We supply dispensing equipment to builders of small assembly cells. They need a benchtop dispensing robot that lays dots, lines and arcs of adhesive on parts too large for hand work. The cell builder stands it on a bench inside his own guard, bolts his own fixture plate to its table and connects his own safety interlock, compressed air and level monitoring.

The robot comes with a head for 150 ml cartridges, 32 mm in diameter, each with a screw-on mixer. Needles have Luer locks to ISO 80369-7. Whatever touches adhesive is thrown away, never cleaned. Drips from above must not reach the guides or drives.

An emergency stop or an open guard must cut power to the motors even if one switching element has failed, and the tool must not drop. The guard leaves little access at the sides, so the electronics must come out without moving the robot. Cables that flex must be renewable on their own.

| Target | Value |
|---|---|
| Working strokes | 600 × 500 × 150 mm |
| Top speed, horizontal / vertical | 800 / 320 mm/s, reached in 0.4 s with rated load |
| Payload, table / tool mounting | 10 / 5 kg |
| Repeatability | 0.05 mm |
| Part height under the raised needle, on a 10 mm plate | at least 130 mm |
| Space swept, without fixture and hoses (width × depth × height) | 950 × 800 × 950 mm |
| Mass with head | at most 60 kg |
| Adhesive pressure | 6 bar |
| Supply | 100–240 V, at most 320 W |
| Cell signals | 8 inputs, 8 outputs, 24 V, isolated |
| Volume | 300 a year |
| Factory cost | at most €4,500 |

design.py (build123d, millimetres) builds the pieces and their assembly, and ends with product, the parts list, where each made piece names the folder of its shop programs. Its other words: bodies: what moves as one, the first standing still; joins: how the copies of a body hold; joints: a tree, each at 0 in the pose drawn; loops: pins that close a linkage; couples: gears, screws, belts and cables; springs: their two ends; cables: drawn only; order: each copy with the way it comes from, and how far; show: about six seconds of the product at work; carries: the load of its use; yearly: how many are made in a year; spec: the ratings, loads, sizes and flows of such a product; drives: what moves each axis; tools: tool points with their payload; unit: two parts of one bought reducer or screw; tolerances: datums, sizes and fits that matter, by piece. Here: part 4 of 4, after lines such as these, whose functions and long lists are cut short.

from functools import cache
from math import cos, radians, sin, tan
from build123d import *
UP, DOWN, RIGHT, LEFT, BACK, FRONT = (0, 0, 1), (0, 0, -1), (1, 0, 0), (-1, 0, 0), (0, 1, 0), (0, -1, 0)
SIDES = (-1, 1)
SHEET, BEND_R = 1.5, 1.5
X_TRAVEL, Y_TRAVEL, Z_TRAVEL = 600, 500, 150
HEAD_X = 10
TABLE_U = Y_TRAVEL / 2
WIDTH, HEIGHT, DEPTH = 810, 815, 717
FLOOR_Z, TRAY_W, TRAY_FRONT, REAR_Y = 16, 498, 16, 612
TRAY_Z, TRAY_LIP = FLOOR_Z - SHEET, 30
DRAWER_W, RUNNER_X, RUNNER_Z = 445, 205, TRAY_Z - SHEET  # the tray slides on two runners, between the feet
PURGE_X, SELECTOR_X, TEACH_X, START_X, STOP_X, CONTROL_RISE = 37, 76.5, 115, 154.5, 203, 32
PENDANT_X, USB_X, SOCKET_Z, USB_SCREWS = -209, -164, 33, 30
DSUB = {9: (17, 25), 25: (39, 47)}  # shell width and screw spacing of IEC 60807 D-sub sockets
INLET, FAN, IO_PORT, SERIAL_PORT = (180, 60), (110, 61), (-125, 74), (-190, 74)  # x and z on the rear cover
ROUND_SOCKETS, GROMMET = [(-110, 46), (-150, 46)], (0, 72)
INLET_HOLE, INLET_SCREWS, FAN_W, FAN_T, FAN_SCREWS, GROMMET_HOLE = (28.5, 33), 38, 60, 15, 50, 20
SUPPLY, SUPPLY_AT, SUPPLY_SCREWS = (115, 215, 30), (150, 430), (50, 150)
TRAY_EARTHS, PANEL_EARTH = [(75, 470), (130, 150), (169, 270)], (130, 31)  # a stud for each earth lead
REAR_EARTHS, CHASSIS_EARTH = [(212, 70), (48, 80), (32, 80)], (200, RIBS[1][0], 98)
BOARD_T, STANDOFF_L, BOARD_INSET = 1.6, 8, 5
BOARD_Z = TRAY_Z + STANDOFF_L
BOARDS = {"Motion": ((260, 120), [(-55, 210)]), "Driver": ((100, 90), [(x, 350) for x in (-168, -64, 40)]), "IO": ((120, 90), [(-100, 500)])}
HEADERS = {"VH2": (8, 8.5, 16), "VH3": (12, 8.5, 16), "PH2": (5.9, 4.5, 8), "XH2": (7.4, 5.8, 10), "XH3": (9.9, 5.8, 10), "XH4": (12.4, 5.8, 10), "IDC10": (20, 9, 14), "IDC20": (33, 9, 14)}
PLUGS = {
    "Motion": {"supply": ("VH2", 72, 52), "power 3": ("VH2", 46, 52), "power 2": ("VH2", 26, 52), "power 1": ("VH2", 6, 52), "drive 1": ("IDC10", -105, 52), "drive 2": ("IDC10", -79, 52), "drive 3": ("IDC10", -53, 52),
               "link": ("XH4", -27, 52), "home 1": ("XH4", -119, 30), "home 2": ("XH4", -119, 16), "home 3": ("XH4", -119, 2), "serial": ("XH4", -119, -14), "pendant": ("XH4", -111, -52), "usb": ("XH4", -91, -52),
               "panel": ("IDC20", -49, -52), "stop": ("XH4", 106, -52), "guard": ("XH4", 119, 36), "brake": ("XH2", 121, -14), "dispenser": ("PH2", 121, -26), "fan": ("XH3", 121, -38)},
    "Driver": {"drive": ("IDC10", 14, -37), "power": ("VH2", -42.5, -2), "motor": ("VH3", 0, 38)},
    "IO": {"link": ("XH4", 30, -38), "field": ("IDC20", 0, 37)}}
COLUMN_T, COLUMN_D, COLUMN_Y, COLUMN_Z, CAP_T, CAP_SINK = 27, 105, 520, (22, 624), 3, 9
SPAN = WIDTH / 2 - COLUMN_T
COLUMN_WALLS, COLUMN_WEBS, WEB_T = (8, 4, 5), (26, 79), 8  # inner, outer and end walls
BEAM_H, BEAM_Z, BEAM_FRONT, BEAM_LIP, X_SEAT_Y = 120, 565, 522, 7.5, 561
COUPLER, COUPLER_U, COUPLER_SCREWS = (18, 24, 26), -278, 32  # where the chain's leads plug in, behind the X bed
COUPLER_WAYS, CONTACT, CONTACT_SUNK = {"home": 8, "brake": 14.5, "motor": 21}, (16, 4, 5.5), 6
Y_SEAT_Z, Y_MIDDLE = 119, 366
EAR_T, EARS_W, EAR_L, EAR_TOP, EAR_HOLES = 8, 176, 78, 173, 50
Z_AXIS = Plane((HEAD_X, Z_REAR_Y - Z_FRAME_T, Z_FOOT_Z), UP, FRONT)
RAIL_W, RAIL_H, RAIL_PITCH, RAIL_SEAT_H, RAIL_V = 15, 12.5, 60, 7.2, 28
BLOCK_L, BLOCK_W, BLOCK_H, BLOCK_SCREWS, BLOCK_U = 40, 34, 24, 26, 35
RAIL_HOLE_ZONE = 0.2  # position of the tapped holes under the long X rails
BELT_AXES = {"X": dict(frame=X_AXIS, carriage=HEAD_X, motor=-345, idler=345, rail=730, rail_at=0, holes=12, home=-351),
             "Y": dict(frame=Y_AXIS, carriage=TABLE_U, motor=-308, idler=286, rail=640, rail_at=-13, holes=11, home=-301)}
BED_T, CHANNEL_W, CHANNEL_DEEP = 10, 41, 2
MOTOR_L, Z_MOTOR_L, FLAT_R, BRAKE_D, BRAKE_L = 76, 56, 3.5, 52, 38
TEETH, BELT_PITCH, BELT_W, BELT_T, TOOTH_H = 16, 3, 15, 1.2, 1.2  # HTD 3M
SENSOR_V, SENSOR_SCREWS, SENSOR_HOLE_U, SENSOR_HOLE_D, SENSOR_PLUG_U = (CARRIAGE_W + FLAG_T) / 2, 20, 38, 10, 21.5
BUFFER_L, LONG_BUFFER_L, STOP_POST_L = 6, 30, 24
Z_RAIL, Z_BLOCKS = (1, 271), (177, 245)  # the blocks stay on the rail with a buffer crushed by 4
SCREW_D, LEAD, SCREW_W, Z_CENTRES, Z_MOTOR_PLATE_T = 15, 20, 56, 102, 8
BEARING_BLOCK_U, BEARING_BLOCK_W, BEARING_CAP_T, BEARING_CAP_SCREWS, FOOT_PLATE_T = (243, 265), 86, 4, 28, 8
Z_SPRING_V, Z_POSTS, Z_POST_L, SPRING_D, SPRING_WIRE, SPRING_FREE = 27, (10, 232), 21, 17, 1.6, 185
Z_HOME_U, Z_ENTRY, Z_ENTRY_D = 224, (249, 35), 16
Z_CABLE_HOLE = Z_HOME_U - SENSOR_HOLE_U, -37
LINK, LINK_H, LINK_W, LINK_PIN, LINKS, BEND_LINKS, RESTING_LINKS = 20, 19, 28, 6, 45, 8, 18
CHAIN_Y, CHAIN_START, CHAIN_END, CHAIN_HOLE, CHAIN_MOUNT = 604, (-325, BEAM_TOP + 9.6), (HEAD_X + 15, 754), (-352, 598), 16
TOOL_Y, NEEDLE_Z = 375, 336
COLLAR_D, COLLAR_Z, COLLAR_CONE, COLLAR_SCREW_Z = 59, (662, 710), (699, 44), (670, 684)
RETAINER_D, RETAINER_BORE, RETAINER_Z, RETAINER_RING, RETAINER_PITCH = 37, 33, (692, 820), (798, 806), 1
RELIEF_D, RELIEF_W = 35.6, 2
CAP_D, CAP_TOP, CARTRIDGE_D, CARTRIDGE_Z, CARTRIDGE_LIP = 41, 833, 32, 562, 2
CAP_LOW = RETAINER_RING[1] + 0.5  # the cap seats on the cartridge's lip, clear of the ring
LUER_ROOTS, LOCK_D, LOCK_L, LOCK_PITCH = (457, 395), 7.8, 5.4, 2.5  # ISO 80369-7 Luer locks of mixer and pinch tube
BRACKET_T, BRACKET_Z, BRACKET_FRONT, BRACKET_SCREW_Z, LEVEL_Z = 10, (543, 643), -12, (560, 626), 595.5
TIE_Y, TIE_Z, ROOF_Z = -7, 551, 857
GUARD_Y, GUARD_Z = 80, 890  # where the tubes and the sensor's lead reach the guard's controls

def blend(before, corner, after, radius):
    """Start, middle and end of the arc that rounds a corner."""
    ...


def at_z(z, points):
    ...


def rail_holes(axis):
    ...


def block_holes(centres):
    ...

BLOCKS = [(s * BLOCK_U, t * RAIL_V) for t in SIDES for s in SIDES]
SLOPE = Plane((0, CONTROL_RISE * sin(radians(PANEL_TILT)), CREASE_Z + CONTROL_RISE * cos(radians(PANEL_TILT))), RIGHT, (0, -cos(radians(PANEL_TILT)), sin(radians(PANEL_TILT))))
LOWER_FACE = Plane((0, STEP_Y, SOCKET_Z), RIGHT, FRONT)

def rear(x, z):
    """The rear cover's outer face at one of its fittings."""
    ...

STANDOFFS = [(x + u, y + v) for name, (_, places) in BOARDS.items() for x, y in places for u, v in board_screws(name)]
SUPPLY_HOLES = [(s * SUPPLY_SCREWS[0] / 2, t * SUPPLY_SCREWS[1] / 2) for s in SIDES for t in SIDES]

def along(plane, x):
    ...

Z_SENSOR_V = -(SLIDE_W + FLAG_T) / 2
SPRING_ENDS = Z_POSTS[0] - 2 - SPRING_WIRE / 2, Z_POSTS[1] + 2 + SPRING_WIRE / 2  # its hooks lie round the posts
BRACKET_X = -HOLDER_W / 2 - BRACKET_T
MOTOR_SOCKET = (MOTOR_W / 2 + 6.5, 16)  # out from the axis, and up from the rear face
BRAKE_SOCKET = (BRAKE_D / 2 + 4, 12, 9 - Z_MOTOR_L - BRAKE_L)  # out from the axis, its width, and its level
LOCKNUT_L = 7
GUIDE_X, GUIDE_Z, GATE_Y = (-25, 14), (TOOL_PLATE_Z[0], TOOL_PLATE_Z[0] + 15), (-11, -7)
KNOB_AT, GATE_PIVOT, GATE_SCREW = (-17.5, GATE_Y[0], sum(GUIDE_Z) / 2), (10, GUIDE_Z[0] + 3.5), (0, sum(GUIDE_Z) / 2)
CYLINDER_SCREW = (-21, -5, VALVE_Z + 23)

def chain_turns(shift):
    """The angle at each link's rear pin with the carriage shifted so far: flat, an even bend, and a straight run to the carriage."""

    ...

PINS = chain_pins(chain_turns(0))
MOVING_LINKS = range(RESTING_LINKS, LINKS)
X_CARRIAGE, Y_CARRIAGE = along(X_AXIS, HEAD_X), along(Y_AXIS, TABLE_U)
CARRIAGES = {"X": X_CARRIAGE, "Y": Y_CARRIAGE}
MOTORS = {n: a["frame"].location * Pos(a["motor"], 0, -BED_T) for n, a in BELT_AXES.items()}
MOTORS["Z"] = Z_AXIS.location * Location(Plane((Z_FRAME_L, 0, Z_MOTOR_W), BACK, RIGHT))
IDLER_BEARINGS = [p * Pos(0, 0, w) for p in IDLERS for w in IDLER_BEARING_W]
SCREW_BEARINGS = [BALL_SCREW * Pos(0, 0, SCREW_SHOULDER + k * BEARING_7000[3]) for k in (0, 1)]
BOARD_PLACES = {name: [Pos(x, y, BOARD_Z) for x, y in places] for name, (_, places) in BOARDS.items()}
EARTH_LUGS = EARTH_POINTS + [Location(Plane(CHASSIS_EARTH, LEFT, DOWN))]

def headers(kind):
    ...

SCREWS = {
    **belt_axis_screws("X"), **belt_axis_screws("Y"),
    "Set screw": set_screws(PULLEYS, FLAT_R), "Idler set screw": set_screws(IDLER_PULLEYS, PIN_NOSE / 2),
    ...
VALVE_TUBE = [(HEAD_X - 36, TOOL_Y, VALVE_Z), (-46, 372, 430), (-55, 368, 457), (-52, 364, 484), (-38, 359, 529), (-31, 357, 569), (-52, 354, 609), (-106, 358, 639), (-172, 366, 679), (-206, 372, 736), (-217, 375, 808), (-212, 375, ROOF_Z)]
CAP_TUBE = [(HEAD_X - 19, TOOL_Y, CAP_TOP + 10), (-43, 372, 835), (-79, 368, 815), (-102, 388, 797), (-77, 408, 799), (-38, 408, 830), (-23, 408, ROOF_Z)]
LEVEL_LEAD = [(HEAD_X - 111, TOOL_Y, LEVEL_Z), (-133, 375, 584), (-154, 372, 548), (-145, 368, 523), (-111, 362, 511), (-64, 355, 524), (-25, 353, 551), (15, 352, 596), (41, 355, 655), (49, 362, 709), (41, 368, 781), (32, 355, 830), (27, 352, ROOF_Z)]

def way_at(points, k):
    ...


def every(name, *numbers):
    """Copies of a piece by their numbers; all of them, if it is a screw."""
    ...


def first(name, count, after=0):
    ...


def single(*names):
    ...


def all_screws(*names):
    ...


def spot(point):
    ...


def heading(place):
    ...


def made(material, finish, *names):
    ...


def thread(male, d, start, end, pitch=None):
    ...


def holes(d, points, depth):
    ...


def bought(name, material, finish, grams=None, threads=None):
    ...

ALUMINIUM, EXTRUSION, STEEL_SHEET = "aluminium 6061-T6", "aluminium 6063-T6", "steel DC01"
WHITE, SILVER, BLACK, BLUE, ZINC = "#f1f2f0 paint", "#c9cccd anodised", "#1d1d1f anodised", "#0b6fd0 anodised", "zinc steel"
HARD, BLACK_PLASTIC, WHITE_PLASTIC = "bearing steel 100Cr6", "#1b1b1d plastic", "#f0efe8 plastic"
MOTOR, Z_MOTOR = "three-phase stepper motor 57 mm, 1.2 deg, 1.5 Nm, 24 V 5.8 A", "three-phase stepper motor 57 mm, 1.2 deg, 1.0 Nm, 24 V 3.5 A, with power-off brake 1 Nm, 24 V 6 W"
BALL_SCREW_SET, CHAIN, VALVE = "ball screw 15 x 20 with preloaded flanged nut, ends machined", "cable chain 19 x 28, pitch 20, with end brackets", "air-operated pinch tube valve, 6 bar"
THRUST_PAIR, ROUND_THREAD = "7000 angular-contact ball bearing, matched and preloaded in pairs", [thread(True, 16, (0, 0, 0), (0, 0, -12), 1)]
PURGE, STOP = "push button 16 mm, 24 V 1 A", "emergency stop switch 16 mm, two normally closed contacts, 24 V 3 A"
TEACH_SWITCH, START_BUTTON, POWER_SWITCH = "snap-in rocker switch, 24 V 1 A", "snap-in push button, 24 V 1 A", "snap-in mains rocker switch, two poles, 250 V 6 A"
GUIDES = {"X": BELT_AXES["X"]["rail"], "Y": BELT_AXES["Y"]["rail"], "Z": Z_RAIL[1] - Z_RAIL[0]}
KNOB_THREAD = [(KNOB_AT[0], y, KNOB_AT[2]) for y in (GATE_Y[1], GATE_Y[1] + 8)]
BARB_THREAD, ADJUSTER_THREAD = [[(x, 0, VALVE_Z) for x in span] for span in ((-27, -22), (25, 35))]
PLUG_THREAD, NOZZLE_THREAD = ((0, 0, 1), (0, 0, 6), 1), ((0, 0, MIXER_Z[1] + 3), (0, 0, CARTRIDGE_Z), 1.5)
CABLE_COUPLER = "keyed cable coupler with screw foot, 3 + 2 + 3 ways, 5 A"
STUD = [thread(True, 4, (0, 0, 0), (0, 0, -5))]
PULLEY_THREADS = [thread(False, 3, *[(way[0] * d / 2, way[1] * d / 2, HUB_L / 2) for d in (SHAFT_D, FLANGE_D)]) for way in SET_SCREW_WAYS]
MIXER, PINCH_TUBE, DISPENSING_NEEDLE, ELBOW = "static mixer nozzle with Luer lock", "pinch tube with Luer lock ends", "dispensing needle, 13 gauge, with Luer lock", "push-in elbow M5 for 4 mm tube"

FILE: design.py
def luer_lock(male, root):
    return [thread(male, LOCK_D, (0, 0, root - LOCK_L), (0, 0, root - 1), LOCK_PITCH)]


def gate_thread(at, span):
    return thread(False, 3, *[(at[0], y, at[1]) for y in span])


PIECES = {
    **made("aluminium A356", WHITE, "Chassis"),
    **made(STEEL_SHEET, WHITE, "Tray", "Left runner", "Right runner", "Front panel", "Rear cover", "Y hood", "Z cover", "Z back", "X hood", "Tensioner lid"),
    **made("mild steel S235", WHITE, "Y cover"),
    **made("stainless steel 304", "stainless steel", "Flag"),
    **made(ALUMINIUM, "#808485 paint", "Left cheek", "Right cheek"),
    **made(ALUMINIUM, WHITE, "Y end plate"),
    **made(EXTRUSION, SILVER, "Left column", "Right column", "Beam"),
    **made(EXTRUSION, "#8f9394 anodised", "Beam cover"),
    **made("aluminium 5052-H32", SILVER, "Column cap", "Bearing cap"),
    **made(ALUMINIUM, SILVER, "Y carriage", "Spacer", "X end block", "X carriage", "Clamp block", "Clamp cap", "Tensioner", "Tension anchor", "Z frame", "Nut housing", "Bearing block", "Foot plate", "Motor bracket"),
    **made(ALUMINIUM, BLACK, "Z slide", "Tool foot", "Holder plate", "Sensor bracket", "Collar", "Retainer cap"),
    **made(ALUMINIUM, BLUE, "Tool plate", "Retainer"),
    **made("alloy steel 42CrMo4", "blackened steel", "Idler pin"),
    **made("spring steel", "steel", "Spring"),
    **made("FR4", "green plastic", "Motion board", "Driver board", "IO board"),
    **{name: {"bought": f"{standard} M{d}x{length}"} for name, (standard, d, length, _) in SCREWS.items()},
    **{f"{n} rail": bought(f"linear guideway 15 x {length} with ball blocks", HARD, "steel", round(1.25 * length)) for n, length in GUIDES.items()},
    **{f"{n} block": bought(f"linear guideway 15 x {length} with ball blocks", HARD, "steel", 90, holes(4, at_z(BLOCK_H, block_holes([(0, 0)])), 6)) for n, length in GUIDES.items()},
    **{f"{n} belt": bought(f"toothed belt HTD {2 * centres + TEETH * BELT_PITCH}-3M-15", "rubber CR", "black rubber")
       for n, centres in [(n, a["idler"] - a["motor"]) for n, a in BELT_AXES.items()] + [("Z", Z_CENTRES)]},
    "Stator": bought(MOTOR, "mild steel S235", "#1d1d1f paint", 820), "Rotor": bought(MOTOR, "steel C45", "steel", 240),
    "Z stator": bought(Z_MOTOR, "mild steel S235", "#1d1d1f paint", 580), "Z rotor": bought(Z_MOTOR, "steel C45", "steel", 150), "Z brake": bought(Z_MOTOR, "mild steel S235", "#1d1d1f paint", 380),
    "Pulley": bought("toothed pulley HTD 16-3M-15, bore 8", ALUMINIUM, "aluminium", threads=PULLEY_THREADS),
    "Idler": bought("toothed idler pulley HTD 16-3M-15, bore 8", ALUMINIUM, "aluminium", threads=PULLEY_THREADS),
    "Idler inner ring": {"bought": "BEARING 608"}, "Idler outer ring": {"bought": "BEARING 608"}, "Foot inner ring": {"bought": "BEARING 688"}, "Foot outer ring": {"bought": "BEARING 688"},
    "Thrust inner ring": bought(THRUST_PAIR, HARD, "steel", 6), "Thrust outer ring": bought(THRUST_PAIR, HARD, "steel", 14),
    "Ball screw": bought(BALL_SCREW_SET, HARD, "steel", 350, [thread(True, 10, (0, 0, BEARING_BLOCK_U[1]), (0, 0, BEARING_BLOCK_U[1] + LOCKNUT_L + 1), 1)]),
    "Ball nut": bought(BALL_SCREW_SET, HARD, "steel", 220),
    "Locknut": bought("self-locking bearing nut M10 x 1", "steel C45", "blackened steel", threads=[thread(False, 10, (0, 0, 0), (0, 0, LOCKNUT_L), 1)]),
    "Clip": {"bought": "DIN6799 6"}, "Idler sleeve": bought("spacer sleeve 8.2 x 12 x 8", "brass C360", "nickel"),
    "Circlip": bought("internal circlip DIN 472 22 x 1", "spring steel", "blackened steel") | {"flexible": True},
    "Spring post": bought("spring anchor post M4 x 23", "steel C45", ZINC, threads=[thread(True, 4, (0, 0, 0), (0, 0, -8))]),
    "Lid post": bought("hexagon spacer M4 x 43 with stud", "brass C360", "nickel", threads=[thread(True, 4, (0, 0, 0), (0, 0, -8))]),
    "Stop post": bought("hexagon spacer M4 x 24 with stud", "steel C45", ZINC, threads=STUD + holes(4, [(0, 0, STOP_POST_L)], 7)),
    "Home sensor": bought("slotted optical sensor with plug, 24 V 15 mA", "PC", BLACK_PLASTIC),
    "Coupler": bought(CABLE_COUPLER, "PA6 V0", BLACK_PLASTIC), "Coupler contact": bought(CABLE_COUPLER, "brass C260", "tin", 1),
    "Buffer": bought("polyurethane buffer 10 x 6 with M4 stud", "TPU", BLACK_PLASTIC, threads=STUD),
    "Twin buffer": bought("polyurethane buffer 12 x 18 with M4 stud", "TPU", BLACK_PLASTIC, threads=STUD),
    "Long buffer": bought("polyurethane buffer 10 x 30 with M4 stud", "TPU", BLACK_PLASTIC, threads=STUD),
    **{name: bought(CHAIN, "PA6-GF30", BLACK_PLASTIC) for name in ("Fixed chain mount", "Moving chain mount", "Chain link")},
    "Foot": bought("machine foot 30 mm, rubber on a steel M8 stud", "mild steel S235", "black rubber", 35, [thread(True, 8, (0, 0, RUNNER_Z), (0, 0, TRAY_Z + 15))]),
    "Power supply": bought("enclosed switching power supply 100-240 V AC to 24 V 13.4 A, 320 W", "aluminium 5052-H32", "aluminium", 900, holes(4, at_z(5, SUPPLY_HOLES), 5)),
    "Fan": bought("fan 60 x 15, 24 V 2 W", "PBT-GF30", BLACK_PLASTIC, 35),
    "Mains inlet": bought("IEC C14 inlet with 4 A fuse and mains filter, 250 V", "PA6 V0", BLACK_PLASTIC, 55),
    "Grommet": bought("grommet 16 x 20", "rubber EPDM", "black rubber"), "Z grommet": bought("grommet 12 x 16", "rubber EPDM", "black rubber"),
    "Serial socket": bought("D-sub socket, 9 pins", "PBT-GF30", "#1769b0 plastic", 8, holes(3, [(s * DSUB[9][1] / 2, 0, -SHEET) for s in SIDES], 4)),
    "IO socket": bought("D-sub socket, 25 pins", "PBT-GF30", "#1769b0 plastic", 15, holes(3, [(s * DSUB[25][1] / 2, 0, -SHEET) for s in SIDES], 4)),
    "Jack post": bought("D-sub jack post M3", "brass C360", "nickel", threads=[thread(True, 3, (0, 0, 0), (0, 0, -5))]),
    "USB socket": bought("USB A panel socket", "PBT-GF30", "#55595c plastic", 10, holes(3, [(s * USB_SCREWS / 2, 0, -SHEET) for s in SIDES], 6)),
    "Dispenser socket": bought("round push-pull panel socket 16 mm, 24 V 5 A", "zinc", "nickel", 14, ROUND_THREAD),
    "Guard socket": bought("round panel socket 16 mm, 7 pins, 24 V 5 A", "zinc", "nickel", 14, [*ROUND_THREAD, thread(True, 18, *PLUG_THREAD)]),
    "Shorting plug": bought("round shorting plug, 7 pins", "zinc", "nickel", 14, [thread(False, 18, *PLUG_THREAD)]),
    "Panel nut": bought("panel nut M16 x 1", "brass C360", "nickel", threads=[thread(False, 16, (0, 0, 0), (0, 0, 3), 1)]),
    "Purge button": bought(PURGE, "PA6", "#55585a plastic", threads=ROUND_THREAD), "Purge cap": bought(PURGE, "PC", "#f5860f plastic"),
    "Stop button": bought(STOP, "PA6", BLACK_PLASTIC, threads=ROUND_THREAD), "Stop mushroom": bought(STOP, "PC", "#e0261c plastic"), "Stop disc": bought(STOP, "PC", "#ecd21a plastic"),
    "Program selector": bought("push-wheel code switch, two digits, 24 V 0.1 A", "ABS", BLACK_PLASTIC),
    "Teach switch": bought(TEACH_SWITCH, "PA6", BLACK_PLASTIC), "Teach key": bought(TEACH_SWITCH, "PC", "#b3222a plastic"),
    "Start button": bought(START_BUTTON, "PA6", BLACK_PLASTIC), "Start key": bought(START_BUTTON, "PC", "#0f9440 plastic"),
    "Power switch": bought(POWER_SWITCH, "PA6 V0", BLACK_PLASTIC), "Power key": bought(POWER_SWITCH, "PC V0", "#d8231f plastic"),
    **{f"{kind} plug": bought(f"keyed board header with plug, {kind}", "PA6 V0", "#55585a plastic" if "IDC" in kind else WHITE_PLASTIC) for kind in HEADERS},
    "Standoff": {"bought": "STANDOFF M3x8"}, "Clinch nut": {"bought": "CLINCH M4"}, "Shelf nut": {"bought": "CLINCH M3"}, "Inlet nut": {"bought": "ISO4032 M3"},
    "Earth stud": {"bought": "STUD M4x12"}, "Earth lug": bought("ring terminal M4", "copper", "tin"), "Earth nut": {"bought": "ISO4032 M4"},
    "Lock washer": bought("serrated lock washer DIN 6798 A 4.3", "spring steel", ZINC), "Washer": {"bought": "ISO7089 M4"}, "Fan nut": {"bought": "ISO10511 M4"},
    "Bridge dowel": {"bought": "ISO2338 6x16"}, "Dowel": {"bought": "ISO2338 4x12"}, "Diamond pin": bought("diamond locating pin 4 x 12 with flange, press-fit shank", HARD, "steel"),
    "Cartridge": bought("adhesive cartridge 150 ml with plunger", "HDPE", WHITE_PLASTIC, threads=[thread(True, 10, *NOZZLE_THREAD)]),
    "Cartridge plunger": bought("adhesive cartridge 150 ml with plunger", "HDPE", WHITE_PLASTIC),
    "Cap seal": {"bought": "ORING 30x1.5"},
    "Mixer nut": bought(MIXER, "PP", "#7d8385 plastic", threads=[thread(False, 10, *NOZZLE_THREAD)]), "Mixer": bought(MIXER, "PP", "#c98f80 plastic"),
    "Mixer collar": bought(MIXER, "PP", WHITE_PLASTIC, threads=luer_lock(False, LUER_ROOTS[0])), "Luer adapter": bought(PINCH_TUBE, "PP", WHITE_PLASTIC, threads=luer_lock(True, LUER_ROOTS[0])),
    "Pinch tube": bought(PINCH_TUBE, "LDPE", BLACK_PLASTIC, threads=luer_lock(False, LUER_ROOTS[1])),
    "Needle hub": bought(DISPENSING_NEEDLE, "PP", "#7a7420 plastic", threads=luer_lock(True, LUER_ROOTS[1])), "Needle": bought(DISPENSING_NEEDLE, "stainless steel 304", "stainless steel"),
    "Valve piston": bought(VALVE, "acetal (POM)", BLACK_PLASTIC),
    "Valve body": bought(VALVE, ALUMINIUM, BLUE, threads=[thread(False, 4, *KNOB_THREAD), thread(False, 5, *BARB_THREAD), gate_thread(GATE_PIVOT, (GATE_Y[1], GATE_Y[1] + 8)), *holes(3, [CYLINDER_SCREW], 8)]),
    "Valve gate": bought(VALVE, ALUMINIUM, BLUE, threads=[gate_thread(GATE_SCREW, GATE_Y)]),
    "Valve housing": bought(VALVE, ALUMINIUM, "#d5d7d6 paint", threads=[thread(False, 4, *ADJUSTER_THREAD)]),
    "Valve adjuster": bought(VALVE, "stainless steel 303", "#5c584e paint", threads=[thread(True, 4, *ADJUSTER_THREAD)]),
    "Valve knob": bought(VALVE, "acetal (POM)", "#2a2a2b plastic", threads=[thread(True, 4, *KNOB_THREAD)]),
    "Valve barb": bought(VALVE, "brass C360", "brass", threads=[thread(True, 5, *BARB_THREAD)]),
    "Cable tie": bought("cable tie 2.5 x 100", "PA6", BLACK_PLASTIC),
    "Marker sleeve": bought("cable marker sleeve 4.5 x 16", "PVC", "#d9c9bd plastic"),
    "Air elbow": bought(ELBOW, "PBT-GF30", BLACK_PLASTIC), "Elbow stud": bought(ELBOW, "brass C360", "nickel", threads=[thread(True, 5, (0, 0, 0), (0, 0, -4.5))]),
    "Level sensor": bought("capacitive proximity sensor M8 with plug, 24 V 10 mA", "brass C360", "nickel", 25, [thread(True, 8, (0, 0, CARTRIDGE_D / 2 + 0.5), (0, 0, 70), 1)]),
    "Level plug": bought("capacitive proximity sensor M8 with plug, 24 V 10 mA", "PVC", "#3cb371 plastic"), "Level nut": {"bought": "ISO4035 M8x1"},
}
for finish, names in (("blackened steel", ("Valve screw", "Gate pivot screw")), ("stainless steel", ("Beam cover screw", "Holder screw", "Gate screw", "Cylinder screw", "USB screw"))):
    for name in names:
        PIECES[name]["finish"] = finish
PIECES["Sensor bracket"]["threads"] = [thread(False, 8, (BRACKET_X, 0, LEVEL_Z), (BRACKET_X + BRACKET_T, 0, LEVEL_Z), 1)]
PIECES["Collar"]["threads"] = [thread(False, RETAINER_D, (0, 0, RETAINER_Z[0]), (0, 0, COLLAR_Z[1]), RETAINER_PITCH)]
PIECES["Retainer"]["threads"] = [thread(True, RETAINER_D, (0, 0, a), (0, 0, b), RETAINER_PITCH) for a, b in ((RETAINER_Z[0], COLLAR_Z[1]), (RETAINER_RING[1] + RELIEF_W, RETAINER_Z[1]))]
PIECES["Retainer cap"]["threads"] = [thread(False, RETAINER_D, (0, 0, CAP_LOW), (0, 0, RETAINER_Z[1]), RETAINER_PITCH)]

VALVE_PARTS = single("Valve body", "Valve housing", "Valve adjuster", "Valve piston", "Valve barb")


def carried(n, k):
    return [f"{n} carriage-1", f"Clamp block-{k}", f"Clamp cap-{k}", f"Flag-{k}", *first(f"{n} block", 4), *all_screws(*[f"{n} {kind} screw" for kind in ("carriage", "clamp", "cap", "flag")])]


BODIES = {
    "frame": [],
    "table": carried("Y", 2),
    "carriage": [*carried("X", 1), *single("Z frame", "Z rail", "Bearing block", "Bearing cap", "Foot plate", "Motor bracket", "Z cover", "Z back", "Z grommet", "Z stator", "Z brake", "Z belt", "Spring", "Spring post", "Foot outer ring", "Moving chain mount"),
                 *first("Thrust outer ring", 2), *first("Shelf nut", 2), *first("Dowel", 4, 4), *first("Washer", 2, 4), *first("Lid post", 2), "Home sensor-3", "Stop post-3", *first("Buffer", 2),
                 *all_screws("Shelf screw", "Z rail screw", "Z sensor screw", "Z frame screw", "Bearing block screw", "Bearing cap screw", "Foot plate screw", "Z motor screw", "Bracket screw", "Jack screw", "Z back screw", "Z cover screw")],
    "slide": [*single("Z slide", "Nut housing", "Ball nut", "Tool foot", "Tool plate", "Holder plate", "Sensor bracket", "Collar", "Retainer", "Retainer cap", "Cartridge", "Cartridge plunger", "Cap seal", "Mixer nut", "Mixer",
                      "Mixer collar", "Luer adapter", "Pinch tube", "Needle hub", "Needle", "Valve gate", "Valve knob", "Air elbow", "Elbow stud", "Level sensor", "Level plug", "Cable tie"),
              *VALVE_PARTS, *first("Z block", 2), *first("Level nut", 2), *first("Marker sleeve", 2), *first("Dowel", 7, 8), "Diamond pin-1", "Flag-3", "Spring post-2",
              *all_screws("Slide screw", "Z flag screw", "Housing screw", "Nut screw", "Tool foot screw", "Tool plate screw", "Holder screw", "Valve screw", "Gate pivot screw", "Gate screw", "Cylinder screw",
                          "Collar screw", "Sensor bracket screw")],
    **{f"{n} rotor": [rotor, f"Pulley-{k}", *first("Set screw", 2, 2 * k - 2)] for k, n, rotor in ((1, "X", "Rotor-1"), (2, "Y", "Rotor-2"), (3, "Z", "Z rotor-1"))},
    **{f"{n} idler": [f"Idler-{k}", f"Idler pin-{k}", f"Idler sleeve-{k}", f"Clip-{k}", *first("Idler inner ring", 2, 2 * k - 2), *first("Idler set screw", 2, 2 * k - 2)] for k, n in ((1, "X"), (2, "Y"))},
    "ball screw": [*single("Ball screw", "Locknut", "Foot inner ring"), *first("Thrust inner ring", 2), "Pulley-4", *first("Set screw", 2, 6)],
    **{f"link {k + 1}": [f"Chain link-{k + 1}"] for k in MOVING_LINKS},
}


def hinge(name, base, place):
    return {"name": name, "type": "hinge", "on": base, "moves": name, "at": spot(place.position), "axis": heading(place)}


X_RANGE, Y_RANGE, Z_RANGE = [-X_TRAVEL / 2 - HEAD_X, X_TRAVEL / 2 - HEAD_X], [0, Y_TRAVEL], [-Z_TRAVEL, 0]
LINK_SWING = (0, 45)
JOINTS = [
    {"name": "Y", "type": "slide", "on": "frame", "moves": "table", "at": spot(Y_CARRIAGE.origin), "axis": BACK, "range": Y_RANGE},
    {"name": "X", "type": "slide", "on": "frame", "moves": "carriage", "at": spot(X_CARRIAGE.origin), "axis": RIGHT, "range": X_RANGE},
    {"name": "Z", "type": "slide", "on": "carriage", "moves": "slide", "at": spot(Z_AXIS.from_local_coords((sum(Z_BLOCKS) / 2, 0, 0))), "axis": UP, "range": Z_RANGE},
    hinge("X rotor", "frame", MOTORS["X"]), hinge("Y rotor", "frame", MOTORS["Y"]), hinge("Z rotor", "carriage", MOTORS["Z"]),
    hinge("X idler", "frame", IDLER_BEARINGS[0]), hinge("Y idler", "frame", IDLER_BEARINGS[2]), hinge("ball screw", "carriage", SCREW_BEARINGS[1]),
    *[{"name": f"chain {k + 1}", "type": "hinge", "on": f"link {k}" if k > RESTING_LINKS else "frame", "moves": f"link {k + 1}", "at": spot((PINS[k][0], CHAIN_Y, PINS[k][1])), "axis": FRONT,
       "range": [round(a - chain_turns(0)[k], 2) for a in LINK_SWING], "limp": True} for k in MOVING_LINKS],
]


def put(copies, way=UP, travel=40):
    return {"put": [copies] if isinstance(copies, str) else list(copies), "from": spot(way), "travel": travel}


def drive_in(name, *numbers):
    """One step for each direction from which these screws are driven."""
    _, _, length, places = SCREWS[name]
    ways = {}
    for k in numbers or range(1, len(places) + 1):
        ways.setdefault(tuple(heading(places[k - 1])), []).append(f"{name}-{k}")
    return [put(copies, way, length + 40) for way, copies in ways.items()]


def rail_screws(n, blocks, shift):
    """The screws in the open first; then the blocks are pushed aside for the rest."""
    name, copies = f"{n} rail screw", first(f"{n} block", len(blocks))
    covered = [k + 1 for k, p in enumerate(SCREWS[name][3]) if any((p.position - b).length < BLOCK_L / 2 + 6 for b in blocks)]
    free = [k + 1 for k in range(len(SCREWS[name][3])) if k + 1 not in covered]
    return [*drive_in(name, *free), *[step | {"aside": {copy: spot(shift) for copy in copies}} for step in drive_in(name, *covered)]]


def group(name, steps, way, travel):
    return [{"group": name, "steps": steps}, put("@" + name, way, travel)]


def earthed(way, *numbers):
    return [put(every("Earth stud", *numbers), -Vector(way)), *[put(every(name, *numbers), way, 15) for name in ("Earth lug", "Lock washer", "Earth nut")]]


def motor_unit(n, k, parts):
    return [{"put": parts}, put(f"Pulley-{k}", heading(MOTORS[n])), *drive_in("Set screw", 2 * k - 1, 2 * k)]


def belt_axis_steps(n, k):
    """The clamp is shut round the belt on the bench; the belt then goes over the pulleys with the tensioner slack."""
    frame = BELT_AXES[n]["frame"]
    out, rings = frame.z_dir, [[f"Idler inner ring-{j}", f"Idler outer ring-{j}"] for j in (2 * k - 1, 2 * k)]
    spindle = [{"put": [f"Idler pin-{k}"]}, put(rings[0], -out), put(f"Idler sleeve-{k}", -out), put(rings[1], -out), put(f"Clip-{k}", -frame.x_dir, 20)]
    idler = [{"put": [f"Tensioner-{k}"]}, *group(f"{n} idler spindle", spindle, -out, 70), put(f"Circlip-{k}", -out, 20), put(f"Idler-{k}", out), *drive_in("Idler set screw", 2 * k - 1, 2 * k)]
    belt = [{"put": [f"Clamp block-{k}"]}, put(f"{n} belt-1", out), put(f"Clamp cap-{k}", -frame.y_dir), *drive_in(f"{n} cap screw")]
    return [put([f"{n} rail-1", *first(f"{n} block", 2)], out, 60), put([f"{n} rail-2", *first(f"{n} block", 2, 2)], out, 60),
            *rail_screws(n, [CARRIAGES[n].from_local_coords((u, v, RAIL_SEAT_H)) for u, v in BLOCKS], frame.x_dir * -150),
            *group(f"{n} motor", motor_unit(n, k, [f"Stator-{k}", f"Rotor-{k}"]), -out, 120), *drive_in(f"{n} motor screw"),
            put(f"Tension anchor-{k}", -out, 120), *drive_in(f"{n} anchor screw"), *group(f"{n} tensioner", idler, -out, 120), put(first("Washer", 2, 2 * k - 2), -out), *drive_in(f"{n} lock screw"),
            put(f"Home sensor-{k}", out, 60), *drive_in(f"{n} sensor screw"), *group(f"{n} belt", belt, out, 60), *drive_in(f"{n} tension screw"),
            *group(f"{n} carriage", [{"put": [f"{n} carriage-1"]}, put(f"Flag-{k}", frame.y_dir), *drive_in(f"{n} flag screw")], out, 60), *drive_in(f"{n} carriage screw"), *drive_in(f"{n} clamp screw")]


def plugged(name, number):
    """A board with its plugs, built aside and screwed to its standoffs."""
    places, plugs = BOARD_PLACES[name], []
    for kind in HEADERS:
        for k, place in enumerate(headers(kind)):
            offset = place.position - places[number - 1].position
            if abs(offset.X) < BOARDS[name][0][0] / 2 and abs(offset.Y) < BOARDS[name][0][1] / 2:
                plugs.append(f"{kind} plug-{k + 1}")
    return f"{name} board-{number}", plugs


PLUGGED = [plugged(name, k + 1) for name, places in BOARD_PLACES.items() for k in range(len(places))]
OUT = SLOPE.z_dir
SCREW_STEPS = [{"put": single("Ball screw", "Ball nut")}, put("Nut housing-1", DOWN, 240), *drive_in("Nut screw"),
               *group("bearing block", [{"put": ["Bearing block-1"]}, put(single("Thrust inner ring", "Thrust outer ring")), put(["Thrust inner ring-2", "Thrust outer ring-2"]), put("Bearing cap-1"),
                                        *drive_in("Bearing cap screw"), put(first("Lid post", 2)), put("Buffer-1", DOWN)], UP, 70),
               put("Locknut-1"), put("Pulley-4"), *drive_in("Set screw", 7, 8),
               *group("foot plate", [{"put": ["Foot plate-1"]}, put(single("Foot inner ring", "Foot outer ring"))], DOWN, 50)]
Z_STEPS = [{"put": ["Z frame-1"]}, put(["Z rail-1", *first("Z block", 2)], FRONT), put(first("Dowel", 2, 6), FRONT),
           *rail_screws("Z", [Z_AXIS.from_local_coords((u, 0, RAIL_SEAT_H)) for u in Z_BLOCKS], (0, 0, -100)), put("Home sensor-3", FRONT), *drive_in("Z sensor screw"), put("Spring post-1", FRONT),
           *group("slide", [{"put": ["Z slide-1"]}, put("Flag-3", RIGHT), *drive_in("Z flag screw"), put("Spring post-2", BACK), put(first("Dowel", 2, 8), DOWN)], FRONT, 60), *drive_in("Slide screw"), put("Spring-1", LEFT),  # stretched and hooked over its posts
           *group("ball screw", SCREW_STEPS, FRONT, 100), *drive_in("Bearing block screw"), *drive_in("Foot plate screw"), *drive_in("Housing screw"),
           *group("Z drive", [{"put": ["Motor bracket-1"]}, *group("Z motor", motor_unit("Z", 3, single("Z stator", "Z rotor", "Z brake")), DOWN, 60), *drive_in("Z motor screw")], UP, 110),
           {"put": ["Z belt-1"], "in_place": "wound"}, put(first("Washer", 2, 4)), *drive_in("Bracket screw"), *drive_in("Jack screw"),
           put("Tool foot-1", DOWN), *drive_in("Tool foot screw"), put(first("Dowel", 2, 10), FRONT)]
PANEL_STEPS = [{"put": ["Front panel-1"]}, put(first("Clinch nut", 3), UP, 10), *earthed(UP, 4),
               put("Serial socket-1", BACK), put(first("Jack post", 2), FRONT), put("USB socket-1", BACK), *drive_in("USB screw"), put(single("Power switch", "Power key"), FRONT),
               put(single("Purge button", "Purge cap"), OUT), put(single("Stop button", "Stop mushroom", "Stop disc"), OUT), put(first("Panel nut", 2), -OUT), put("Program selector-1", OUT),
               put(single("Teach switch", "Teach key"), OUT), put(single("Start button", "Start key"), OUT), put("Left cheek-1", LEFT), put("Right cheek-1", RIGHT), put(first("Long buffer", 2), BACK)]
REAR_STEPS = [{"put": ["Rear cover-1"]}, put(first("Clinch nut", 4, 5), FRONT), *earthed(FRONT, 5, 6, 7), put("Grommet-1", BACK),
              put("Fan-1", FRONT), *drive_in("Fan screw"), put(first("Fan nut", 4), FRONT), put("Mains inlet-1", BACK, 60), *drive_in("Inlet screw"), put(first("Inlet nut", 2), FRONT, 60),
              put(["Serial socket-2", "IO socket-1"], FRONT), put(first("Jack post", 4, 2), BACK), put(single("Dispenser socket", "Guard socket"), BACK), put(first("Panel nut", 2, 2), FRONT), put("Shorting plug-1", BACK)]
TRAY_STEPS = [{"put": ["Tray-1"]}, put(first("Standoff", len(STANDOFFS)), DOWN), put(first("Clinch nut", 2, 3), FRONT), *earthed(UP, 1, 2, 3), put("Power supply-1"), *drive_in("Supply screw"),
              *[step for board, plugs in PLUGGED for step in group(board, [{"put": [board]}, put(plugs)], UP, 40)], *drive_in("Board screw"), *group("front panel", PANEL_STEPS, UP, 60), *drive_in("Panel screw")]
HOLDER_STEPS = [{"put": ["Holder plate-1"]}, put("Collar-1", FRONT), *drive_in("Collar screw"), put("Sensor bracket-1", LEFT), *drive_in("Sensor bracket screw"), put("Retainer-1"),
                put("Level nut-1", LEFT, 10), put("Level nut-2", RIGHT, 10), put(single("Level sensor", "Level plug"), LEFT, 80), {"put": ["Cable tie-1"], "in_place": "tied"}]
BEAM_STEPS = [{"put": ["Beam-1"]}, *belt_axis_steps("X", 1), put(["Coupler-1", *first("Coupler contact", 3)], BACK, 60), *drive_in("Coupler screw"), put(first("Dowel", 2, 4), FRONT), put(first("Dowel", 2), LEFT), put(first("Dowel", 2, 2), RIGHT),
              *[step for k, way in ((1, RIGHT), (2, LEFT)) for step in group(f"end block {k}", [{"put": [f"X end block-{k}"]}, put(first("Twin buffer", 2, 2 * k - 2), way)], FRONT, 60)], *drive_in("End block screw")]

ORDER = [
    {"put": ["Chassis-1"]}, put("Earth lug-8", DOWN), put("Lock washer-8", DOWN), *drive_in("Earth screw"), put(single("Left runner", "Right runner"), DOWN), *drive_in("Runner screw"), put(first("Foot", 4), DOWN),
    *group("rear cover", REAR_STEPS, BACK, 160), *drive_in("Rear screw"), *belt_axis_steps("Y", 2),
    *group("front end plate", [{"put": ["Y end plate-1"]}, put(first("Twin buffer", 2, 4), BACK)], UP, 40),
    *group("rear end plate", [{"put": ["Y end plate-2"]}, put(first("Stop post", 2), FRONT), put(first("Twin buffer", 2, 6), FRONT)], UP, 40), *drive_in("End plate screw"),
    put(first("Bridge dowel", 2), LEFT), put("Spacer-1", LEFT), put(first("Bridge dowel", 2, 4), LEFT), put("Left column-1", LEFT), *drive_in("Bridge bolt", 1, 2, 3, 4),
    put(first("Bridge dowel", 2, 2), RIGHT), put("Spacer-2", RIGHT), put(first("Bridge dowel", 2, 6), RIGHT),
    *group("beam", BEAM_STEPS, RIGHT, 40), *drive_in("Beam screw", 1, 2, 3, 4), put("Right column-1", RIGHT), *drive_in("Bridge bolt", 5, 6, 7, 8), *drive_in("Beam screw", 5, 6, 7, 8),
    put(first("Column cap", 2)), *drive_in("Column cap screw"), put(single("X hood", "Tensioner lid"), BACK), *drive_in("X hood screw"), put("Beam cover-1", FRONT), *drive_in("Beam cover screw"),
    *group("Z module", Z_STEPS, FRONT, 160), *drive_in("Z frame screw"), {"group": "Z stop", "steps": [{"put": ["Stop post-3"]}, put("Buffer-2")]}, {"put": ["@Z stop"], "path": [[0, 0, 8], [0, -60, 0]]},
    *group("Z back", [{"put": ["Z back-1"]}, put(first("Shelf nut", 2), DOWN, 20), put("Z grommet-1", BACK)], BACK, 180), *drive_in("Z back screw"),
    put(single("Fixed chain mount", "Moving chain mount")), *drive_in("Chain screw"), *drive_in("Shelf screw"), *[{"put": [link], "in_place": "opened"} for link in first("Chain link", LINKS)],
    put("Z cover-1", FRONT, 180), *drive_in("Z cover screw"),
    *group("control tray", TRAY_STEPS, FRONT, 620), *drive_in("Tray screw"), put("Y hood-1", BACK, 110), *drive_in("Y hood screw"), put("Y cover-1"), *drive_in("Y cover screw"),
    *group("tool plate", [{"put": ["Tool plate-1"]}, put([*first("Dowel", 3, 12), "Diamond pin-1"], FRONT)], FRONT, 40), *drive_in("Tool plate screw"), *group("holder", HOLDER_STEPS, FRONT, 80), *drive_in("Holder screw"),
    *group("valve", [{"put": VALVE_PARTS}, *drive_in("Cylinder screw")], FRONT, 60), *drive_in("Valve screw"),
    put(single("Luer adapter", "Pinch tube"), FRONT), put(single("Valve gate", "Valve knob"), FRONT), *drive_in("Gate pivot screw"), *drive_in("Gate screw"), put(single("Needle hub", "Needle"), DOWN),
    *group("cartridge", [{"put": single("Cartridge", "Cartridge plunger")}, put(single("Mixer nut", "Mixer", "Mixer collar"), DOWN)], UP, 380),
    *group("cap", [{"put": ["Retainer cap-1"]}, put("Cap seal-1", DOWN), put(single("Elbow stud", "Air elbow"))], UP, 40), {"put": first("Marker sleeve", 2), "in_place": "threaded"},
]

JOINS = [
    *[[f"Idler inner ring-{k}", f"Idler pin-{(k + 1) // 2}", "press"] for k in (1, 2, 3, 4)], *[[f"Idler outer ring-{k}", f"Tensioner-{(k + 1) // 2}", "press"] for k in (1, 2, 3, 4)],
    *[[f"Bridge dowel-{k + 1}", holder, "press"] for k, holder in enumerate(4 * ["Chassis-1"] + 2 * ["Spacer-1"] + 2 * ["Spacer-2"])],
    *[[f"Dowel-{k + 1}", holder, "press"] for k, holder in enumerate(4 * ["Beam-1"] + 2 * ["X carriage-1"] + 2 * ["Z frame-1"] + 2 * ["Z slide-1"] + 2 * ["Tool foot-1"] + 3 * ["Tool plate-1"])],
    ["Diamond pin-1", "Tool plate-1", "press"], ["Foot inner ring-1", "Ball screw-1", "press"],
    *[[copy, "Tray-1", "press"] for copy in first("Standoff", len(STANDOFFS)) + first("Clinch nut", 2, 3) + first("Earth stud", 3)],
    *[[copy, "Front panel-1", "press"] for copy in first("Clinch nut", 3) + ["Earth stud-4"]], *[[copy, "Rear cover-1", "press"] for copy in first("Clinch nut", 4, 5) + first("Earth stud", 3, 4)], *[[copy, "Z back-1", "press"] for copy in first("Shelf nut", 2)],
    *[[copy, "Front panel-1", "snap"] for copy in single("Program selector", "Teach switch", "Start button", "Power switch")],
    *[[plug, board, "solder"] for board, plugs in PLUGGED for plug in plugs],
    ["Luer adapter-1", "Mixer-1", "press"], ["Needle hub-1", "Pinch tube-1", "press"],  # Luer cones, drawn tight by their threads
    ["Luer adapter-1", "Pinch tube-1", "press"],  # sold moulded together
]


def traverse(start, end, seconds, **others):
    count = max(1, round(abs(end - start) / LINK / 2))
    steps = []
    for k in range(1, count + 1):
        x = start + (end - start) * k / count
        closing = [round(pin + (x - (end - start) / count / 2) / LINK / 2) for pin in (29, 33)]
        links = {f"chain {j + 1}": round(chain_turns(x)[j] - chain_turns(0)[j], 3) for j in MOVING_LINKS if j not in closing}
        steps.append({"move": {"X": x, **{n: a + (b - a) * k / count for n, (a, b) in others.items()}, **links}, "seconds": round(seconds / count, 3), "steady": True})
    return steps


UNDER_NEEDLE = TOOL_Y - (Y_MIDDLE - TABLE_U)
SHOW = [*traverse(0, -120, 0.9, Y=(0, UNDER_NEEDLE - 100)), {"move": {"Z": -145}, "seconds": 0.7}, *traverse(-120, 120, 0.9), {"move": {"Y": UNDER_NEEDLE + 100}, "seconds": 0.7},
        *traverse(120, -120, 0.9), {"move": {"Y": UNDER_NEEDLE - 100}, "seconds": 0.7}, {"move": {"Z": 0}, "seconds": 0.7}, *traverse(-120, 0, 0.9, Y=(UNDER_NEEDLE - 100, 0))]


def run(body, d, corners):
    """A cable's way through corners that are rounded to three diameters."""
    points = [Vector(c) for c in corners]
    way = [[body, spot(points[0]), spot((points[1] - points[0]).normalized())]]
    for a, b, c in zip(points, points[1:], points[2:]):
        start, _, end = blend(a, b, c, 3 * d + 0.5)
        way += [[body, spot(start), spot((b - a).normalized())], [body, spot(end), spot((c - b).normalized())]]
    way.append([body, spot(points[-1]), spot((points[-1] - points[-2]).normalized())])
    return [p for p, q in zip(way, way[1:] + [None]) if q is None or (Vector(p[1]) - Vector(q[1])).length > 0.5]


def lead(d, corners, finish="#3a3a3c plastic"):
    return {"d": d, "finish": finish, "through": run("frame", d, corners)}


def plug(board, name, level, number=1, offset=0):
    """From a plug's top straight up to the level at which its lead runs."""
    kind, u, v = PLUGS[board][name]
    x, y = BOARDS[board][1][number - 1]
    return [(x + u + offset, y + v, BOARD_Z + BOARD_T + HEADERS[kind][2]), (x + u + offset, y + v, level)]


def behind(plane, reach, deep, offset=0):
    """From the back of a panel part straight on into the base."""
    return [plane.from_local_coords((offset, 0, -depth)) for depth in (deep, reach)]


def control(x, deep, level):
    """From the level of a lead up to its control's terminals."""
    start = SLOPE.from_local_coords((x, 0, -deep))
    return [start - SLOPE.z_dir * (start.Z - level) / SLOPE.z_dir.Z, start]


def supply_terminal(k, level):
    x, y = SUPPLY_AT[0] + 9.5 * (k - 5), SUPPLY_AT[1] - SUPPLY[1] / 2 + 7
    return [(x, y, level), (x, y, FLOOR_Z + 14)]


def looped(start, lane, y):
    """The service loop of a lead that leaves the tray: forward, across to its lane, and back to y. It lets the tray out until the plug lies in the open."""
    x, _, level = start[-1]
    return [*start, (x, LOOP_Y, level), (lane, LOOP_Y, level), (lane, y, level)]


def up_column(start, lane, y, high):
    """From the tray through the left spacer at y, and up the column; high is y and z in the bore to the beam."""
    x = -SPAN - (COLUMN_WALLS[0] + COLUMN_T - COLUMN_WALLS[1]) / 2
    return [*looped(start, lane, y), (x, y, start[-1][2]), (x, y, 140), (x, high[0], 540), (x, *high)]


def coupler(offset, way, level):
    """From the level of a lead in the beam down to its contact in the coupler."""
    return [(COUPLER_U + offset, X_SEAT_Y + BED_T + COUPLER_WAYS[way], z) for z in (level, BEAM_Z + COUPLER[1] / 2 - CONTACT_SUNK)]


def lug(number, reach):
    """From the barrel of an earth lug straight on."""
    return [(EARTH_LUGS[number - 1] * Pos(0, 16 + r, 2.2)).position for r in (0, reach)]


def through_chain(d, y, before, after):
    links = [[f"link {k + 1}" if k in MOVING_LINKS else "frame", spot((x + LINK / 2 * cos(radians(h)), y, z + LINK / 2 * sin(radians(h)))), spot((cos(radians(h)), 0, sin(radians(h))))]
             for k, (x, z, h) in enumerate(PINS[:-1]) if k >= RESTING_LINKS - 1]
    return {"d": d, "finish": "#3a3a3c plastic", "through": run("frame", d, before) + links + run("carriage", d, after)}


def hanging(d, finish, points, x):
    """A tube or lead that rises from the tool and arches forward to the guard's controls at x, which stand still. It is free over its whole length, which spans the X and Z travel."""
    top = points[-1]
    points = [*points, (top[0], top[1] - 30, GUARD_Z + 70), ((top[0] + x) / 2, (top[1] + GUARD_Y) / 2, GUARD_Z + 130), (x, GUARD_Y + 40, GUARD_Z + 70), (x, GUARD_Y, GUARD_Z)]
    ways = [LEFT, *[way_at(points, k) for k in range(1, len(points) - 1)], DOWN]
    return {"d": d, "finish": finish, "through": [["frame" if p[2] > ROOF_Z else "slide", spot(p), spot(w)] for p, w in zip(points, ways)]}


def motor_socket(n, length, reach):
    return [(MOTORS[n] * Pos(MOTOR_SOCKET[0], 0, MOTOR_SOCKET[1] - length + r)).position for r in (reach, 0)]


def home_lead(n):
    """From behind the bed through its hole to the sensor."""
    a = BELT_AXES[n]
    u = a["home"] + SENSOR_HOLE_U + 1.5
    return [a["frame"].from_local_coords(p) for p in ((u, SENSOR_V - 3, -14.5 if n == "X" else -43), (u, SENSOR_V - 3, 2.3), (a["home"] + SENSOR_PLUG_U, SENSOR_V, 2.3))]


MOTOR_LEAD, SENSOR_LEAD, WIRE, CORE, MAINS = 5, 2.5, 3, 1.5, 5.5
RIBBON, RED, EARTH, TUBE = "#9a9c9e plastic", "#b0231c plastic", "#7da32b plastic", "#f0d9c4 plastic"
PAIR = (-1.25, RED), (1.25, "#3a3a3c plastic")  # feed and return, side by side
DIGITS = (-1.6, RIBBON), (1.6, RIBBON)  # a five-way ribbon for each digit of the selector: four bits and their common
Z_SOCKET, CHAIN_Z, LOOP_Y = motor_socket("Z", Z_MOTOR_L, 15.6), CHAIN_START[1], 80
BRAKE_PLUG = [(MOTORS["Z"] * Pos(BRAKE_SOCKET[0], -BRAKE_SOCKET[1] / 2 - r, BRAKE_SOCKET[2])).position for r in (12, 0)]
Z_HOME_LEAD = [Z_AXIS.from_local_coords(p) for p in (*[(Z_CABLE_HOLE[0] - 1.5, Z_CABLE_HOLE[1], w) for w in (-26, 2.3)], (Z_HOME_U - SENSOR_PLUG_U, Z_SENSOR_V, 2.3))]

# Rails. Mains, 100-240 V 4 A: fused inlet, front rocker, supply.
#   Earth, one lead to a stud: inlet to rear cover; rear cover to chassis, and to tray; tray to front panel, and to supply.
#   24 V 13.4 A from the supply to the motion board: a 2 A fuse for the controls, 5 V 1 A and 3.3 V 0.5 A for itself and the other boards.
#   Motor rail, 24 V 7.5 A: a 10 A fuse, two force-guided relays in series, a precharge stage and a brake chopper; then a 5 A fuse for each driver.
#   Each relay's coil has its own contact in the stop button and in the guard socket. They pick up only on Start, and only if both had dropped.
#   Switched 24 V, through both relays too: Z brake, 0.25 A, and dispenser socket.
# Loads. Z motor, 3.5 A peak, X and Y motors, 5.8 A peak: driver boards 1, 2 and 3, by the 5 mm leads. Z brake: the brake output, by a 3 mm lead.
#   Z, X and Y home sensors: inputs home 1, 2 and 3, by the 2.5 mm leads. Fan and dispenser socket: their outputs on the motion board.
#   Front controls: the panel plug. 8 inputs and 8 outputs: the I/O board. The level sensor and both air tubes go to the guard's own controls.
# The three Z leads part at the coupler under the X hood, so that those in the chain are renewed alone. Plugs on the bridge are 9 across at most, and pass every hole.
# Leads are sleeved in the drilled holes, and tied beside them and at both ends of the chain; putty packs the sleeve in the beam's top and the Z grommet. Sleeves, putty and ties are left off
CABLES = [
    lead(MAINS, [*looped([*behind(rear(*INLET), 70, 40, -7), (213, 480, 66)], 177, 330), (141, 330, 66), (141, 170, 66), *behind(along(LOWER_FACE, STOP_X), 60, 17, 4)[::-1]]),
    lead(MAINS, [*behind(along(LOWER_FACE, STOP_X), 45, 17, -4), (195, 120, 58), *supply_terminal(9, 58)]),
    lead(WIRE, [*behind(rear(*INLET), 52, 40, 7), (173, 561.5, 38), (REAR_EARTHS[0][0], 561.5, 38), *lug(5, 16)[::-1]], EARTH),
    lead(WIRE, [*lug(6, 12), (48, 575, 52), (200, 500, 80), *lug(8, 20)[::-1]], EARTH),
    lead(WIRE, [*looped([*lug(1, 14), (75, 440, 80)], 54, 500), (32, 575, 52), *lug(7, 12)[::-1]], EARTH),
    lead(WIRE, [lug(2, 0)[0], lug(4, 0)[0]], EARTH),
    lead(WIRE, [*lug(3, 14), (TRAY_EARTHS[2][0], 300, 46), *supply_terminal(7, 46)], EARTH),
    lead(5, [*plug("Motion", "supply", 58), *supply_terminal(2, 58)], RED),
    *[lead(4, [*plug("Motion", f"power {k}", 53), *plug("Driver", "power", 53, k)[::-1]], RED) for k in (1, 2, 3)],
    *[lead(2, [*plug("Motion", f"drive {k}", 47), *plug("Driver", "drive", 47, k)[::-1]], RIBBON) for k in (1, 2, 3)],
    lead(WIRE, [*plug("Motion", "link", 58), *plug("IO", "link", 58)[::-1]]),
    lead(2, [*looped(plug("IO", "field", IO_PORT[1]), IO_PORT[0], 560)[:-1], behind(rear(*IO_PORT), 0, SHEET + 12)[0]], RIBBON),
    lead(WIRE, [*looped(plug("Motion", "serial", 60), -195, 500), *behind(rear(*SERIAL_PORT), 40, SHEET + 12)[::-1]]),
    *[lead(WIRE, [*looped(plug("Motion", name, 61, 1, 4 * k - 4), 14 + 5 * k, 540 + 6 * k), (-20, 565 + 6 * k, 46), *behind(rear(*at), 48.5 - 6 * k, 16)[::-1]]) for k, (name, at) in enumerate(zip(("guard", "dispenser"), ROUND_SOCKETS[::-1]))],
    *[lead(CORE, [*looped(plug("Motion", "fan", 52, 1, x), 85 - x, 560), (FAN[0] - 25 - x, REAR_Y - FAN_T, FAN[1] - 18)], finish) for x, finish in PAIR],
    *[lead(WIRE, [*plug("Motion", name, 46), *behind(along(LOWER_FACE, x), 50, deep)[::-1]]) for name, x, deep in (("pendant", PENDANT_X, SHEET + 12), ("usb", USB_X, 24))],
    *[lead(d, [*plug("Motion", "panel", 46 + 3 * k, 1, 7 * k - 10 + side), *control(x + side, deep, 46 + 3 * k)], finish)
      for k, (x, deep, d, leads) in enumerate(((PURGE_X, 26, CORE, PAIR), (SELECTOR_X, 24, WIRE, DIGITS), (TEACH_X, 14, CORE, PAIR), (START_X, 22, CORE, PAIR))) for side, finish in leads],
    lead(4, [*plug("Motion", "stop", 58), *control(STOP_X, 32, 58)], RED),
    lead(MOTOR_LEAD, [*looped(plug("Driver", "motor", 70, 3), -2, 560)[:-1], (-2, 560, 70), *motor_socket("Y", MOTOR_L, 21)]),
    lead(SENSOR_LEAD, [*looped(plug("Motion", "home 3", 76, 1, 4), 4, 627.5), *home_lead("Y")]),
    lead(MOTOR_LEAD, [*up_column(plug("Driver", "motor", 70, 2), -200, 571, (591.5, 598.5)), (-306, 591.5, 598.5), *motor_socket("X", MOTOR_L, 41)]),
    lead(SENSOR_LEAD, [*up_column(plug("Motion", "home 2", 77), -200, 570, (586.5, 600)), (-360, 586.5, 600), (-345, 575, 600), (-332, 575.5, 611), *home_lead("X")]),
    lead(MOTOR_LEAD, [*up_column(plug("Driver", "motor", 70, 1), -206, 564, (591.5, 603.5)), (-365, 591.5, 603.5), *coupler(-5, "motor", 603.5)]),
    lead(SENSOR_LEAD, [*up_column(plug("Motion", "home 1", 77, 1, -4), -206, 565, (586.5, 604)), (-365, 586.5, 604), *coupler(-5, "home", 604)]),
    lead(WIRE, [*up_column(plug("Motion", "brake", 65), -212, 567.5, (588.6, 606.8)), (-365, 588.6, 606.8), *coupler(-5, "brake", 599)]),
    through_chain(MOTOR_LEAD, 598, [*coupler(5, "motor", 603.5)[::-1], (-353, 596.5, 603.5), (-353, 597, CHAIN_Z), (CHAIN_START[0], 598, CHAIN_Z)],
                  [(CHAIN_END[0], 598, CHAIN_END[1]), (-26, 598, Z_SOCKET[0].Z), *Z_SOCKET]),
    through_chain(SENSOR_LEAD, 603, [*coupler(5, "home", 597)[::-1], (-300, 602, 604), (-351, 601.5, 604), (-351, 602, CHAIN_Z), (CHAIN_START[0], 603, CHAIN_Z)],
                  [(CHAIN_END[0], 603, CHAIN_END[1]), (-26, 603, 757.5), (-26, 580, 757.5), (-31.5, 567, 757.5), (-31.5, 567, 677), (47, 567, 677), *Z_HOME_LEAD]),
    through_chain(WIRE, 608, [*coupler(5, "brake", 606)[::-1], (-347.5, 597, 606), (-347.5, 597, CHAIN_Z), (CHAIN_START[0], 608, CHAIN_Z)],
                  [(CHAIN_END[0], 608, CHAIN_END[1]), (-21.5, 608, 756.5), (-21.5, 573, 756.5), *BRAKE_PLUG]),
    hanging(4, TUBE, VALVE_TUBE, -100), hanging(4, TUBE, CAP_TUBE, -23), hanging(3.5, "black rubber", LEVEL_LEAD, 27),
]

product = {
    "name": "Benchtop dispensing robot",
    "yearly": 300,
    "pieces": PIECES,
    "bodies": BODIES,
    "joins": JOINS,
    "joints": JOINTS,
    "loops": [{"between": [f"link {LINKS}", "carriage"], "at": [CHAIN_END[0], CHAIN_Y, CHAIN_END[1]], "axis": FRONT}],
    "couples": [*[{"follows": f"{n} rotor", "drive": n, "between": [f"Clamp block-{k}", f"Pulley-{k}"], "belt": f"{n} belt-1"} for k, n in ((1, "X"), (2, "Y"))],
                *[{"follows": f"{n} idler", "drive": f"{n} rotor", "between": [f"Idler-{k}", f"Pulley-{k}"], "belt": f"{n} belt-1"} for k, n in ((1, "X"), (2, "Y"))],
                {"follows": "ball screw", "drive": "Z", "ratio": -360 / LEAD, "between": ["Ball screw-1", "Ball nut-1"], "unit": True},
                {"follows": "Z rotor", "drive": "ball screw", "between": ["Pulley-3", "Pulley-4"], "belt": "Z belt-1"}],
    # Forces at low speed; by estimate 70 N remain on X and Y at top speed, and 110 N on Z. There are no encoders; the Z brake falls when the motor rail is cut.
    "drives": [{"joint": "X", "by": ["Stator-1", "Rotor-1"], "rated": 110, "peak": 190, "speed": 800}, {"joint": "Y", "by": ["Stator-2", "Rotor-2"], "rated": 110, "peak": 190, "speed": 800},
               {"joint": "Z", "by": ["Z stator-1", "Z rotor-1"], "rated": 170, "peak": 280, "speed": 320, "brake": True}],
    "tools": [{"on": "Needle-1", "at": [HEAD_X, TOOL_Y, NEEDLE_Z], "payload_kg": 5}, {"on": "Y carriage-1", "at": [0, Y_MIDDLE - TABLE_U, EAR_TOP], "payload_kg": 10}],
    "springs": [{"copy": "Spring-1", "from": ["carriage", spot(Z_AXIS.from_local_coords((SPRING_ENDS[1], Z_SPRING_V, BLOCK_H / 2)))], "to": ["slide", spot(Z_AXIS.from_local_coords((SPRING_ENDS[0], Z_SPRING_V, BLOCK_H / 2)))]}],
    "cables": CABLES,
    "order": ORDER,
    "show": SHOW,
    # The X rails' holes are tapped in the set-up that mills their seats and shoulder.
    "tolerances": {"Beam": {"general": "ISO 2768-mK", "features": [{"at": [u, v, -BED_T / 2], "d": 4, "position": RAIL_HOLE_ZONE} for u, v in rail_holes("X")]}},
    "carries": [{"on": ["Y carriage-1"], "newtons": 100}, {"on": ["Tool foot-1"], "newtons": 50}],
    "spec": {"grams": 48200, "size": [WIDTH, DEPTH, None], "volts": 230, "watts": 320,
             "flows": [{"of": "adhesive", "bar": 6, "in": [HEAD_X, TOOL_Y, CARTRIDGE_Z + 20], "out": [HEAD_X, TOOL_Y, NEEDLE_Z + 1], "bore": 1.5}]},
}
